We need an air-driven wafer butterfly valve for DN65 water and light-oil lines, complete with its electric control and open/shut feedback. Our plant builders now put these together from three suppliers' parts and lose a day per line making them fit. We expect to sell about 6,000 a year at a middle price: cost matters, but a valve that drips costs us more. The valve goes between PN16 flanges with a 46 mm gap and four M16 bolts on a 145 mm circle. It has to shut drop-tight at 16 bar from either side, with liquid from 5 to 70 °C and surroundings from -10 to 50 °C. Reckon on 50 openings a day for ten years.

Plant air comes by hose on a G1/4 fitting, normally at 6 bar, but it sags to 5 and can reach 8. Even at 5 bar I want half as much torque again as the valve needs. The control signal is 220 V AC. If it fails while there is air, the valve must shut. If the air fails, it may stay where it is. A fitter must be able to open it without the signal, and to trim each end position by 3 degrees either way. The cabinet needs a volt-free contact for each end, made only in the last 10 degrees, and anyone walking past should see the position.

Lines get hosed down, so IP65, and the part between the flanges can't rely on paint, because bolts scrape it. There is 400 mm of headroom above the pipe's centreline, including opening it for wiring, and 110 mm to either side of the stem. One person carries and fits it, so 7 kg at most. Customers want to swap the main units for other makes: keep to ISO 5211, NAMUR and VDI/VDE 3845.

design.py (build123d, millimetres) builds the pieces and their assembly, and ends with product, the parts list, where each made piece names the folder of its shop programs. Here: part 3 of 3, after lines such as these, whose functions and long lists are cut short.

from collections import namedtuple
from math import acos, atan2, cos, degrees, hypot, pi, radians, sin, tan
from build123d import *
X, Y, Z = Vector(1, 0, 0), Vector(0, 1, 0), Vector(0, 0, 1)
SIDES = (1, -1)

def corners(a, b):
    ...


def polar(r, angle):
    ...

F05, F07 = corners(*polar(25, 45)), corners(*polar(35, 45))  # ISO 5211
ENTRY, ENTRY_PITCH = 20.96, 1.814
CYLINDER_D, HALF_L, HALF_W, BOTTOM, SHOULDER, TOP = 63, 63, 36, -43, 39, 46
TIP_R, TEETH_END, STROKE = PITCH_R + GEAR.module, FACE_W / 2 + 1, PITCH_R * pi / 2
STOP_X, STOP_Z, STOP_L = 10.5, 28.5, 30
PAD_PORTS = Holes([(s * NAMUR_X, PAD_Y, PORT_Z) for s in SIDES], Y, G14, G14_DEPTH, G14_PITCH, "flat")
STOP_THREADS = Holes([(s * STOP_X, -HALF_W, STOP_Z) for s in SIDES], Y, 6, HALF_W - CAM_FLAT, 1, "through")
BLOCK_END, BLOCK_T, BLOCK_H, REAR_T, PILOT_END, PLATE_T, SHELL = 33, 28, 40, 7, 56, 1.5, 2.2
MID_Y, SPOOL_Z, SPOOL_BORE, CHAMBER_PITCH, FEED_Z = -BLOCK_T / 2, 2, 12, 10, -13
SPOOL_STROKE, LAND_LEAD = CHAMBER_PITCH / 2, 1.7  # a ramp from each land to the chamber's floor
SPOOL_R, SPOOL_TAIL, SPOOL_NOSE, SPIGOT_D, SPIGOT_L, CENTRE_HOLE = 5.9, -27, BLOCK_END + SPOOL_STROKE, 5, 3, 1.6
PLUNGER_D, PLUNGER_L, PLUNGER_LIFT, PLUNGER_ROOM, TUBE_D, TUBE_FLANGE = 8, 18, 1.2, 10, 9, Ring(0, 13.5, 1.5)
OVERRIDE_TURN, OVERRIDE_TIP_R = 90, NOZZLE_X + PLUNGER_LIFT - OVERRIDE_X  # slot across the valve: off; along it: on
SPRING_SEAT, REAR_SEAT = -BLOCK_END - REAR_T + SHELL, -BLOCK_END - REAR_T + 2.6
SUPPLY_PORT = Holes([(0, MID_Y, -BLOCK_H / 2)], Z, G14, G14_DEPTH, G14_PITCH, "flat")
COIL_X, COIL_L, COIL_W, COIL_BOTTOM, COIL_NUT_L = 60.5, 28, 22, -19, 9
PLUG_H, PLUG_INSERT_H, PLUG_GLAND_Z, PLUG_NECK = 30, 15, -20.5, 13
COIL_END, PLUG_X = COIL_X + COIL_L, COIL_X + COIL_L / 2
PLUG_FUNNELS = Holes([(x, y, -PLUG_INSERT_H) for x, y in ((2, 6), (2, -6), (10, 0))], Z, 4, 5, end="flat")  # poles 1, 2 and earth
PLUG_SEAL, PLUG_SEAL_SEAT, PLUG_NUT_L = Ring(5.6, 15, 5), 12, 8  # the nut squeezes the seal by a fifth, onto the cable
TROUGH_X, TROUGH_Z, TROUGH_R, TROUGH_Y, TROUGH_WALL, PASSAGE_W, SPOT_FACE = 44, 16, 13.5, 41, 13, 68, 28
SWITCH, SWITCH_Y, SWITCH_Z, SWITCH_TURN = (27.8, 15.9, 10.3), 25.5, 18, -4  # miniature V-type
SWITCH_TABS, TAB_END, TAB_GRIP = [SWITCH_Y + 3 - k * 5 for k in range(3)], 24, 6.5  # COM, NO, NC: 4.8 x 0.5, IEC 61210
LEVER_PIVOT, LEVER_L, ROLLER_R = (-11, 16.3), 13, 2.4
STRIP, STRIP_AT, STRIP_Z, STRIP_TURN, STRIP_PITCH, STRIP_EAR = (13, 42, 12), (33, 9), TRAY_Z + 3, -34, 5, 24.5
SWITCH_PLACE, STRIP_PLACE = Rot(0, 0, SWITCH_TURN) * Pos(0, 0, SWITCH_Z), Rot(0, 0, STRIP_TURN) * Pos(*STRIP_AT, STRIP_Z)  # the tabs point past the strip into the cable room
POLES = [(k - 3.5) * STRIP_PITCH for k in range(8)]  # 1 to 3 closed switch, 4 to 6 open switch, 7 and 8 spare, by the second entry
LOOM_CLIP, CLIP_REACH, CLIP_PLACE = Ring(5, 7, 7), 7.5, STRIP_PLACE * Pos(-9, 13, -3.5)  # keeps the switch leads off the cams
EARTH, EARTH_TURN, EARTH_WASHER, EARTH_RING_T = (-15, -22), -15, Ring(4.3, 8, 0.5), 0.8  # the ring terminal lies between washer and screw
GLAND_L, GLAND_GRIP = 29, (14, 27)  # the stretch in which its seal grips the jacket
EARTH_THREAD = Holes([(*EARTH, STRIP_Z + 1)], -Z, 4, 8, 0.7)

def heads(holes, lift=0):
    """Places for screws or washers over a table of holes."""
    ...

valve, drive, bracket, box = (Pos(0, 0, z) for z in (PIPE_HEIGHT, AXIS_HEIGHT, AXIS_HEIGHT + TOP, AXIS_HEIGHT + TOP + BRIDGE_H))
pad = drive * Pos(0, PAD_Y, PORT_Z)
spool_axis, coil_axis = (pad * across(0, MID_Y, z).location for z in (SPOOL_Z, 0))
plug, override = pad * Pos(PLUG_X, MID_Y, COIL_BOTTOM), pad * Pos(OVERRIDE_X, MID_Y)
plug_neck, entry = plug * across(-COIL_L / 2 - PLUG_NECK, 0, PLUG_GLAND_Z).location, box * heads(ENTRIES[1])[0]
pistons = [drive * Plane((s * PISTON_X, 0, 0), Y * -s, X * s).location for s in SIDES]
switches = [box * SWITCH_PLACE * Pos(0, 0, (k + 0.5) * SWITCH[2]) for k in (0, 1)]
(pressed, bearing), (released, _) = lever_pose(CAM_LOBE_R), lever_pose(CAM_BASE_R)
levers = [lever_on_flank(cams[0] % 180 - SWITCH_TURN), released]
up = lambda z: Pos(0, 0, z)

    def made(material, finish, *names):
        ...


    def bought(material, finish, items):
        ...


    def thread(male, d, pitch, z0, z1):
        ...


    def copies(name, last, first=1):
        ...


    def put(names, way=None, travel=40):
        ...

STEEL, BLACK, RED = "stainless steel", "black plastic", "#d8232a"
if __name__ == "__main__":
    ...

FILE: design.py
    PILOT, PLUG, MICROSWITCH = "3/2 pilot armature, 9 mm core tube with sprung plunger", "valve plug, industrial form B, 250 V, for cable of 5 to 7 mm", "V-type microswitch with roller lever, SPDT 250 V 5 A"
    pieces = {
        **made("stainless steel 316L", STEEL, "Valve body", "Disc"),
        **made("rubber NBR", "black rubber", "Seat"),
        **made("stainless steel 420", STEEL, "Stem"),
        **made("sintered steel", "blackened steel", "Stop cam", "Square adapter"),
        **made("aluminium 6063-T6", "anodised aluminium", "Actuator body"),
        **made("aluminium A380", RED + " paint", "Left cap", "Right cap"),
        **made("aluminium A380", "aluminium", "Piston"),

        **made("aluminium A380", "black paint", "Box base", "Box cover"),
        **made("steel C45", "nickel", "Pinion"),
        **made("PA6", "white plastic", "Rack pad"),
        **made("aluminium 6061-T6", "black anodised", "Solenoid body"),
        **made("aluminium 6061-T6", "aluminium", "Spool"),
        **made("acetal (POM)", "white plastic", "Pilot piston", "Upper bearing"),
        **made("PA6-GF30", BLACK, "Rear cover", "Pilot housing"),
        **made("stainless steel 304", STEEL, "Tube plate", "Spool spring", "Cam spring"),
        **made("brass C360", "nickel", "Override"),
        **made("steel DC01", "black paint", "Bracket bridge", "Bracket foot"),
        **made("stainless steel 303", STEEL, "Box shaft", "Centring ring"),
        **made("PC", "#e0b020 plastic", "Switch cam"),
        **made("PC", "clear", "Dome"),
        **made("ABS", BLACK, "Pinion cap", "Window mask"),
        **made("ABS", RED + " plastic", "Indicator"),
        **bought("stainless steel 304", STEEL, {  # flange, cap and bracket screws are set in thread locker
            "Flange screw": "ISO4017 M6x20", "Flange washer": "ISO7089 M6", "Cap screw": "ISO4762 M6x25",
            "Stop screw": "ISO4017 M6x30", "Stop nut": "ISO4032 M6", "Stop washer": "small washer ISO 7092 6.4 x 11 x 1.6",  # class A2-80
            "Solenoid screw": "ISO4762 M5x30", "Rear screw": "ISO7045 M3x10", "Pilot screw": "ISO7045 M3x30", "Plug screw": "ISO7045 M3x35",
            "Foot screw": "ISO4017 M5x12", "Foot washer": "ISO7089 M5", "Leg screw": "ISO4017 M5x10", "Leg washer": "ISO7089 M5",
            "Foot lock washer": "split lock washer DIN 127 B5", "Leg lock washer": "split lock washer DIN 127 B5",
            "Box screw": "ISO4017 M6x12", "Box washer": "split lock washer DIN 127 B6", "Cover screw": "ISO4017 M5x12", "Cover washer": "ISO7089 M5",
            "Switch screw": "ISO7045 M3x25", "Strip screw": "ISO7045 M3x8", "Earth screw": "ISO7045 M4x8", "Earth washer": "serrated lock washer DIN 6798 A 4.3", "Dome screw": "ISO4762 M4x8",
            "Stem clip": "DIN6799 12", "Shaft clip": "DIN6799 9", "Pinion circlip": "circlip DIN 471 18 x 1.2", "Thrust washer": "shim ring DIN 988 18 x 25 x 1",
            "Keeper pin": "ISO2338 1.5x10", "Riser plug": "BALL 3", "Clip screw": "ISO7045 M3x8", "Clip washer": "ISO7089 M3"}),
        **bought("stainless steel 316", STEEL, {"Disc pin": "ISO2338 5x24"}),
        **bought("rubber NBR", "black rubber", {  # drawn as stretched onto their grooves
            "Stem O-ring": "ORING 13.5x2.5", "Piston O-ring": "ORING 58x2.65", "Lower O-ring": "ORING 28x2", "Upper O-ring": "ORING 14.5x2", "Stop O-ring": "ORING 4.5x2",
            "Port O-ring": "ORING 16x2", "Spool O-ring": "ORING 9x1.5", "Pilot O-ring": "ORING 18x1.5", "Feed O-ring": "ORING 3.5x1", "Override O-ring": "ORING 3.3x1",
            "Tube O-ring": "ORING 10.5x1.5", "Shaft O-ring": "ORING 7.5x1.5", "Dome O-ring": "ORING 58x1.8", "Rear O-ring": "ORING 13x1.5",
            "Cap seal": "NBR O-ring of 1.5 cord, laid in its groove", "Cover seal": "NBR O-ring of 1.8 cord, laid in its groove", "Plug seal": PLUG}),
        **bought("phosphor bronze", "bronze", {  # oversize as sold, drawn at size
            "Foot bush": "PTFE-lined bush 12 x 14 x 10", "Stem bush": "PTFE-lined bush 14 x 16 x 10", "Neck bush": "bronze bush 14 x 18 x 10", "Shaft bush": "bronze bush 10 x 14 x 20"}),
        **bought("acetal (POM)", "white plastic", {
            "Piston band": "split guide ring 60 x 63 x 4", "Lower bearing": "split guide ring 29 x 32 x 4",
            "Pinion washer": "thrust washer 18 x 28 x 1", "Stem washer": "thrust washer 14 x 26 x 1"}),
        **bought("stainless steel 430", STEEL, {"Core tube": PILOT, "Plunger": PILOT}),
        **bought("stainless steel 304", STEEL, {"Switch lever": MICROSWITCH}),
        **bought("PC", "clear", {"Plug shell": PLUG}),
        **bought("PA6", BLACK, {  # plugs and gland come with flat gaskets, left undrawn
            "Coil": "solenoid coil 220 V AC 5.5 VA", "Coil nut": "fluted coil nut M8 x 0.75", "Plug insert": PLUG, "Plug nut": PLUG, "Limit switch": MICROSWITCH,
            "Terminal strip": "feed-through screw terminal strip, 8 poles, 1.5 mm2, 250 V 10 A", "Loom clip": "nylon P-clip for a 5 mm bundle, M3 hole",
            "Cable gland": "cable gland G1/2 for cable of 6 to 12 mm", "Blanking plug": "blanking plug G1/2"}),
    }
    for name in ("Piston band", "Lower bearing", "Pinion circlip"):
        pieces[name]["flexible"] = True
    for name in ("Cable gland", "Blanking plug"):
        pieces[name] |= thread(True, ENTRY, ENTRY_PITCH, 0, -9)
    pieces["Actuator body"]["threads"] = [{"male": False, "d": 6, "pitch": 1, "from": at, "to": Vector(at) + Y * STOP_THREADS.depth} for at in STOP_THREADS.at]
    pieces["Core tube"] |= thread(True, 8, 0.75, COIL_END - 1, COIL_END + COIL_NUT_L - 1)
    pieces["Coil nut"] |= thread(False, 8, 0.75, 0, COIL_NUT_L)
    pieces["Coil"] |= thread(False, 3, 0.5, 0, 7) | {"grams": 55}

    point = lambda place, *at: (place * Pos(*at)).position
    heading = lambda angle: Vector(polar(1, angle))
    supply = point(pad, 0, MID_Y, 3 - BLOCK_H / 2)
    resting, shifted = ({"pilot": x, "spool": x} for x in (0, SPOOL_STROKE))

    # Wiring: the maker fits the switch loom; the two site cables are the installer's, and stop here at the mouths of their glands
    def ferrule(on, at, out):
        return {"on": on, "by": "ferrule", "at": at, "out": out}

    def poles(side):
        return {f"X{k}": ferrule("Terminal strip-1", point(pole[k], side * STRIP[0] / 2, 0), heading(STRIP_TURN) * side) for k in NETS}

    def led(place, *points):
        return [point(place, *at) for at in points]

    def site_cable(kind, d, cores):
        """A jacket and the cores that go on from its end, each with net, terminal, colour and amps."""
        return {"cables": [{"kind": kind, "d": d, "from": "plant", "to": "jacket", "cores": [[net, str(k), str(k), colour, amps] for k, (net, _, colour, amps) in enumerate(cores, 1)]}],
                "wires": [[net, f"jacket.{k}", f"{end}.1", f"0.75 mm2 {colour}", amps] for k, (net, end, colour, amps) in enumerate(cores, 1)]}

    NETS = {1: "CLOSED COM", 2: "CLOSED NO", 3: "CLOSED NC", 4: "OPEN COM", 5: "OPEN NO", 6: "OPEN NC"}  # by pole
    SWITCH_AMPS, COIL_AMPS = 5, 0.025
    strip, clip, along_strip = box * STRIP_PLACE * up(STRIP[2] / 2), box * CLIP_PLACE, heading(STRIP_TURN - 90)
    pole = {k: strip * Pos(0, y) for k, y in enumerate(POLES, 1)}
    tabs = [{"on": f"Limit switch-{k}", "by": "spade 4.8", "at": point(at, TAB_END - TAB_GRIP, y), "out": heading(SWITCH_TURN), "row": Z, "keyed": "by wire colour", "after": f"Limit switch-{k}"}
            for k, at in enumerate(switches, 1) for y in SWITCH_TABS]
    switch_loom = {  # wire for 300 V and 105 C, with insulated receptacles; laid before the shaft goes in
        "name": "Switch loom", "after": "Strip screw-2",
        "ends": dict(zip(NETS.values(), tabs)) | poles(-1),
        "holds": {"clip": {"by": "Loom clip-1", "at": clip.position, "along": along_strip, "after": "Clip screw-1"},
                  "fork": {"at": point(clip, 0, -4), "along": along_strip}, "tie": {"at": point(clip, 1, -12, -1), "along": along_strip}},
        "runs": [*[[net, length, "clip"] for net, length in zip(NETS.values(), (30, 24, 16, 34, 29, 25))], ["clip", 4, "fork"], {"via": ["fork", 8.2, "tie"], "cover": "ties"},
                 *[["tie" if k < 4 else "fork", length, *led(pole[k], (-11, -1, -11), (-16.5, -1, -4)), f"X{k}"] for k, length in zip(NETS, (33, 29, 25, 27, 26, 26))]],
        "wires": [[NETS[k], f"{NETS[k]}.1", f"X{k}.1", f"AWG20 {colour}", SWITCH_AMPS] for k, colour in zip(NETS, ("red", "black", "white", "brown", "orange", "grey"))]}
    signal_cable = {  # its cores bear their poles' numbers, and make a service loop in the trough
        "name": "Site signal cable", "after": "Earth washer-1",
        "ends": {"plant": {"by": "open", "at": point(entry, 0, 0, GLAND_L), "out": Y}, "jacket": {"by": "strip", "at": point(entry, 0, 0, -TROUGH_WALL), "along": Y}, **poles(1),
                 "earth": {"on": "Earth washer-1", "by": "ring M4", "at": (box * heads(EARTH_THREAD, EARTH_WASHER.length)[0]).position, "out": heading(EARTH_TURN), "row": Z}},
        "holds": {"gland": {"by": "Cable gland-1", "at": point(entry, 0, 0, sum(GLAND_GRIP) / 2), "along": Y}, "fan": {"at": point(strip, 13, 18.5, -3.5), "along": heading(STRIP_TURN) + Z}},
        "runs": [["plant", 8.5, "gland", 33.5, "jacket"], ["jacket", 42, *led(box, (44, -9, 11), (47, -1, 18)), "fan"],
                 *[["fan", length, point(pole[k], 19, 6), f"X{k}"] for k, length in zip(NETS, (47, 42, 36, 31, 25, 20))],
                 ["jacket", 95, *led(box, (41, -16, 10), (39, 0, 13), (35, -9, 20), (22, -24, 18), (8, -27, 21)), "earth"]],
        **site_cable("7x0.75 control cable", 8.1, [*[(net, f"X{k}", "black", SWITCH_AMPS) for k, net in NETS.items()], ("PE", "earth", "green-yellow", 0)])}
    coil_cable = {  # its cores pass either side of the plug's centre screw; the earth core is the longest
        "name": "Site coil cable", "after": "Plug insert-1",
        "ends": {"plant": {"by": "open", "at": point(plug_neck, 0, 0, -PLUG_NUT_L), "out": X}, "jacket": {"by": "strip", "at": point(plug_neck, 0, 0, PLUG_NECK + 1), "along": X, "pitch": 0},
                 **{net: ferrule("Plug insert-1", point(plug * up(PLUG_FUNNELS.depth), *at), -Z) for net, at in zip(("L", "N", "PE"), PLUG_FUNNELS.at)}},
        "holds": {"gland": {"by": "Plug seal-1", "at": point(plug_neck, 0, 0, (PLUG_NUT_L + PLUG_SEAL_SEAT) / 2), "along": X, "after": "Plug nut-1"}},
        "runs": [["plant", 18, "gland", 4, "jacket"], *[["jacket", 22, *led(plug, (-5, s * 4, -22), (1, s * 6, -19)), net] for s, net in zip(SIDES, "LN")], ["jacket", 34, point(plug, 0, 5, -26), "PE"]],
        **site_cable("3x0.75 cable", 5.7, [("L", "L", "brown", COIL_AMPS), ("N", "N", "blue", COIL_AMPS), ("PE", "PE", "green-yellow", 0)])}

    product = {
        "name": "Pneumatically actuated wafer butterfly valve DN65 PN16",
        "yearly": 6000,
        "pieces": pieces,
        "stands": False,
        "mounted": ["Valve body-1"],
        "bodies": {
            "frame": ["Valve body-1"],  # the bracket slides in its slots until it is screwed tight
            "rotor": ["Disc-1", "Stem-1", "Disc pin-1", "Stem clip-1", "Square adapter-1", "Pinion-1", "Stop cam-1", "Lower bearing-1",
                      "Lower O-ring-1", "Upper O-ring-1", "Thrust washer-1", "Pinion circlip-1", "Pinion cap-1", "Box shaft-1", *copies("Shaft O-ring", 2), *copies("Shaft clip", 3),
                      *copies("Switch cam", 2), "Cam spring-1", "Indicator-1"],  # the cams also slide off their splines to be set
            **{f"piston {k}": [f"{name}-{k}" for name in ("Piston", "Rack pad", "Piston O-ring", "Piston band")] for k in (1, 2)},
            **{f"lever {k}": [f"Switch lever-{k}"] for k in (1, 2)},
            **{f"stop {k}": [f"Stop screw-{k}"] for k in (1, 2)},
            **{f"lock nut {k}": [f"Stop nut-{k}"] for k in (1, 2)},
            "spool": ["Spool-1", *copies("Spool O-ring", 6)],
            "pilot": ["Pilot piston-1", "Pilot O-ring-1"],
            "override": ["Override-1", "Override O-ring-1"],
            "plunger": ["Plunger-1"]},
        "joins": [*[[name, "Valve body-1", "press"] for name in ("Foot bush-1", "Stem bush-1", *copies("Neck bush", 2))],
                  ["Disc pin-1", "Disc-1", "press"], ["Upper bearing-1", "Actuator body-1", "press"], ["Pinion cap-1", "Pinion-1", "snap"], ["Shaft bush-1", "Box base-1", "press"],
                  ["Riser plug-1", "Pilot housing-1", "press"]],
        "joints": [
            # The stop screws move the ends out to -5 and 95; air holds the valve, and the seat does so only without air
            {"name": "valve", "type": "hinge", "on": "frame", "moves": "rotor", "at": drive.position, "axis": Z, "range": [0, 90], "holds_by": ["Seat-1", "Disc-1"]},
            *[{"name": f"piston {k}", "type": "slide", "on": "frame", "moves": f"piston {k}", "at": at.position, "axis": X * s, "range": [0, STROKE]} for k, s, at in zip((1, 2), SIDES, pistons)],
            *[{"name": f"lever {k}", "type": "hinge", "on": "frame", "moves": f"lever {k}", "at": point(at, *LEVER_PIVOT), "axis": Z, "range": [released - a - 2, pressed - a + 2]}
              for k, at, a in zip((1, 2), switches, levers)],
            *[{"name": f"stop {k}", "type": "screw", "on": "frame", "moves": f"stop {k}", "at": point(drive, *at), "axis": -Y, "pitch": STOP_THREADS.pitch, "range": [-220, 400],
               "after": {f"lock nut {k}": 270, "valve": 45}, "holds_by": [f"Stop nut-{k}", f"Stop washer-{k}"]} for k, at in enumerate(STOP_THREADS.at, 1)],  # sets an end by +- 5 degrees; beyond that it unscrews with its nut
            *[{"name": f"lock nut {k}", "type": "screw", "on": f"stop {k}", "moves": f"lock nut {k}", "at": point(drive, *at), "axis": -Y, "pitch": STOP_THREADS.pitch, "range": [0, 1260]}
              for k, at in enumerate(STOP_THREADS.at, 1)],
            {"name": "pilot", "type": "slide", "on": "frame", "moves": "pilot", "at": point(spool_axis, 0, 0, SPOOL_NOSE), "axis": -X, "range": [0, SPOOL_STROKE], "holds_by": "load"},
            {"name": "spool", "type": "slide", "on": "frame", "moves": "spool", "at": spool_axis.position, "axis": -X, "range": [0, SPOOL_STROKE], "holds_by": "load"},
            {"name": "override", "type": "hinge", "on": "frame", "moves": "override", "at": override.position, "axis": -Z, "range": [0, OVERRIDE_TURN], "holds_by": ["Override O-ring-1", "Pilot housing-1"]},
            {"name": "plunger", "type": "slide", "on": "frame", "moves": "plunger", "at": point(coil_axis, 0, 0, PILOT_END), "axis": X, "range": [0, PLUNGER_LIFT]}],
        "stops": [{"joint": "valve", "at": 0, "between": ["Stop cam-1", "Stop screw-1"]}, {"joint": "valve", "at": 90, "between": ["Stop cam-1", "Stop screw-2"]},
                  {"joint": "pilot", "at": 0, "between": ["Pilot piston-1", "Pilot housing-1"]}, {"joint": "pilot", "at": SPOOL_STROKE, "between": ["Pilot piston-1", "Solenoid body-1"]},
                  *[{"joint": "override", "at": at, "between": ["Override-1", "Keeper pin-1"]} for at in (0, OVERRIDE_TURN)]],
        # The pistons drive the pinion, not the other way round
        "couples": [{"follows": f"piston {k}", "drive": "valve", "ratio": STROKE / 90, "between": [f"Piston-{k}", "Pinion-1"]} for k in (1, 2)],
        "followers": [*[{"joint": f"lever {k}", "between": [f"Switch lever-{k}", f"Switch cam-{k}"], "toward": -1} for k in (1, 2)],
                      {"joint": "spool", "between": ["Spool-1", "Pilot piston-1"], "toward": -1}, {"joint": "plunger", "between": ["Plunger-1", "Override-1"], "toward": -1}],
        "springs": [{"copy": "Spool spring-1", "from": ["frame", point(spool_axis, 0, 0, SPRING_SEAT)], "to": ["spool", point(spool_axis, 0, 0, SPOOL_TAIL)]}],
        "harnesses": [switch_loom, signal_cable, coil_cable],
        "order": [  # the seat goes in folded and the disc edgewise
            put("Valve body-1"), *[put(name, Z, 190) for name in ("Foot bush-1", "Stem bush-1", "Neck bush-1", "Stem O-ring-1", "Neck bush-2")], put("Seat-1", -Y, 60), put("Disc-1", -Y, 60),
            {"group": "stem", "steps": [put("Stem-1"), put("Stem washer-1", Z), put("Stem clip-1", -X)]},
            put("@stem", Z, 200), put("Disc pin-1", -Y), put("Square adapter-1", Z), put("Centring ring-1", Z),
            *[{"group": f"piston {k}", "steps": [put(f"Piston-{k}"), put(f"Piston O-ring-{k}", X * s), put(f"Piston band-{k}", X * s), put(f"Rack pad-{k}", Y * -s)]} for k, s in zip((1, 2), SIDES)],
            {"group": "pinion", "steps": [put("Pinion-1"), put("Lower bearing-1", -Z), put("Lower O-ring-1", -Z), put("Upper O-ring-1", Z)]},
            *[{"group": f"stop {k}", "steps": [put(f"Stop screw-{k}"), *[put(f"Stop {name}-{k}", Y) for name in ("nut", "washer", "O-ring")]]} for k in (1, 2)],
            {"group": "actuator", "steps": [
                put("Actuator body-1"), *[{"put": [name], "path": [Z * -STOP_Z, X * 100]} for name in ("Upper bearing-1", "Stop cam-1")],
                put("@pinion", -Z, 120), put("@piston 1", X, 100), put("@piston 2", -X, 100),  # the cam is held through the open ends; turning the pinion then draws both pistons in
                put("Pinion washer-1", Z), put("Thrust washer-1", Z), put("Pinion circlip-1", Z), put("Pinion cap-1", Z),
                put("Cap seal-1", X), put("Right cap-1", X), put(copies("Cap screw", 4), X), put("Cap seal-2", -X), put("Left cap-1", -X), put(copies("Cap screw", 8, 5), -X),
                put("@stop 1", -Y), put("@stop 2", -Y)]},
            put("@actuator", Z), *[{"put": [f"Flange {name}-{k}"], "path": [Z * -24, Y * 3 * y]} for k, (_, y) in enumerate(F05, 1) for name in ("washer", "screw")],
            {"group": "spool", "steps": [put("Spool-1"), put(copies("Spool O-ring", 6), -X, 70)]},
            {"group": "pilot piston", "steps": [put("Pilot piston-1"), put("Pilot O-ring-1", X)]},
            {"group": "override", "steps": [put("Override-1"), put("Override O-ring-1", -Z)]},
            {"group": "pilot", "steps": [put("Pilot housing-1"), put("Riser plug-1", -Z), put("@pilot piston", -X), put("@override", Z), put("Keeper pin-1", X),
                                         put("Tube O-ring-1", X), put(["Core tube-1", "Plunger-1"], X)]},
            {"group": "plug", "steps": [put("Plug insert-1"), put("Plug shell-1", -Z), put("Plug seal-1", -X), put("Plug nut-1", -X)]},
            {"group": "solenoid", "steps": [
                put("Solenoid body-1"), put("@spool", X, 70), put("Feed O-ring-1", X), put("@pilot", X), put("Tube plate-1", X, 50), put(copies("Pilot screw", 2), X),
                put("Spool spring-1", -X), put("Rear O-ring-1", -X), put("Rear cover-1", -X), put(copies("Rear screw", 2), -X), put("Coil-1", X, 50), put("Coil nut-1", X),
                put("@plug", -Z), put("Plug screw-1", -Z), put(copies("Port O-ring", 2), Y)]},
            put("@solenoid", -Y), put(copies("Solenoid screw", 2), -Y),
            {"group": "shaft", "steps": [put("Box shaft-1"), put("Shaft clip-2", -X), put("Switch cam-1", Z, 50), put("Cam spring-1", Z, 50), put("Switch cam-2", Z), put("Shaft clip-1", -X),
                                         put("Shaft O-ring-1", Z), put("Shaft O-ring-2", -Z)]},
            {"group": "box", "steps": [
                put("Box base-1"), put("Shaft bush-1", Z), put("Loom clip-1", Z), put("Terminal strip-1", Z), put(copies("Strip screw", 2), Z), put("Clip washer-1", Z), put("Clip screw-1", Z),
                put("@shaft", Z, 60), put("Shaft clip-3", -X), *[put([f"Limit switch-{k}", f"Switch lever-{k}"], Z) for k in (1, 2)], put(copies("Switch screw", 2), Z),
                put("Cable gland-1", -Y), put("Blanking plug-1", Y), put("Bracket bridge-1", -Z), put(copies("Box washer", 4), -Z), put(copies("Box screw", 4), -Z)]},
            *[put(copies(name, 2), Z) for name in ("Bracket foot", "Foot washer", "Foot lock washer", "Foot screw")],
            put("@box", Z), *[{"put": [f"Leg {name}-{k}"], "path": [X * -11 * x, Y * 40 * y]}
                              for k, (y, x) in enumerate(corners(1, 1), 1) for name in ("washer", "lock washer", "screw")],
            put("Earth washer-1", Z), put("Earth screw-1", Z),
            {"group": "cover", "steps": [put("Box cover-1"), put("Indicator-1", Z), put("Window mask-1", Z), put("Dome O-ring-1", Z), put("Dome-1", Z), put(copies("Dome screw", 4), Z)]},
            put("Cover seal-1", Z), put("@cover", Z), put(copies("Cover washer", 4), Z), put(copies("Cover screw", 4), Z)],
        "show": [{"move": {"override": OVERRIDE_TURN}, "seconds": 0.6}, {"move": {"pilot": SPOOL_STROKE}, "seconds": 0.3}, {"move": {"valve": 90}, "seconds": 2},
                 {"move": {"override": 0}, "seconds": 0.8}, {"move": {"pilot": 0}, "seconds": 0.3}, {"move": {"valve": 0}, "seconds": 2}],
        "spec": {
            "volts": 220, "watts": 5.5, "ip": 65,  # the plant's cabinet switches the coil, and fuses it with 1 A and each limit switch with 5 A at most
            "mates": [["Seat-1", "wafer valve 65"], ["Valve body-1", "F05 valve top"], ["Actuator body-1", "F05 actuator", point(drive, 0, 0, BOTTOM), Z], ["Actuator body-1", "NAMUR pad"],
                      ["Solenoid body-1", "NAMUR valve"], ["Solenoid body-1", "G1/4 port", point(pad, *SUPPLY_PORT.at[0]), -Z],
                      *[["Actuator body-1", "G1/4 port", point(drive, *at), -Y] for at in PAD_PORTS.at]],
            "work": [{"drive": "piston 1", "by": "fluid", "out": "valve", "travel": 90, "newtons": 20000, "rated": round(2 * 0.6 * pi * CYLINDER_D ** 2 / 4)}],
            "loads": [{"joint": "valve", "newton_metres": 20}, {"in": "Valve body-1", "bar": 16}, {"in": "Actuator body-1", "bar": 8}],
            "flows": [
                {"of": "water", "bar": 16, "in": point(valve, 18, -20), "out": point(valve, 18, 20), "open": {"valve": 90}, "shut": {"valve": 0}, "bore": 20},
                {"of": "air", "bar": 6, "in": supply, "out": point(drive, -20, 0, -20), "open": shifted, "shut": resting, "bore": 2},
                {"of": "air", "bar": 6, "in": supply, "out": point(drive, -HALF_L, 0), "open": resting, "shut": shifted, "bore": 2}]},
    }
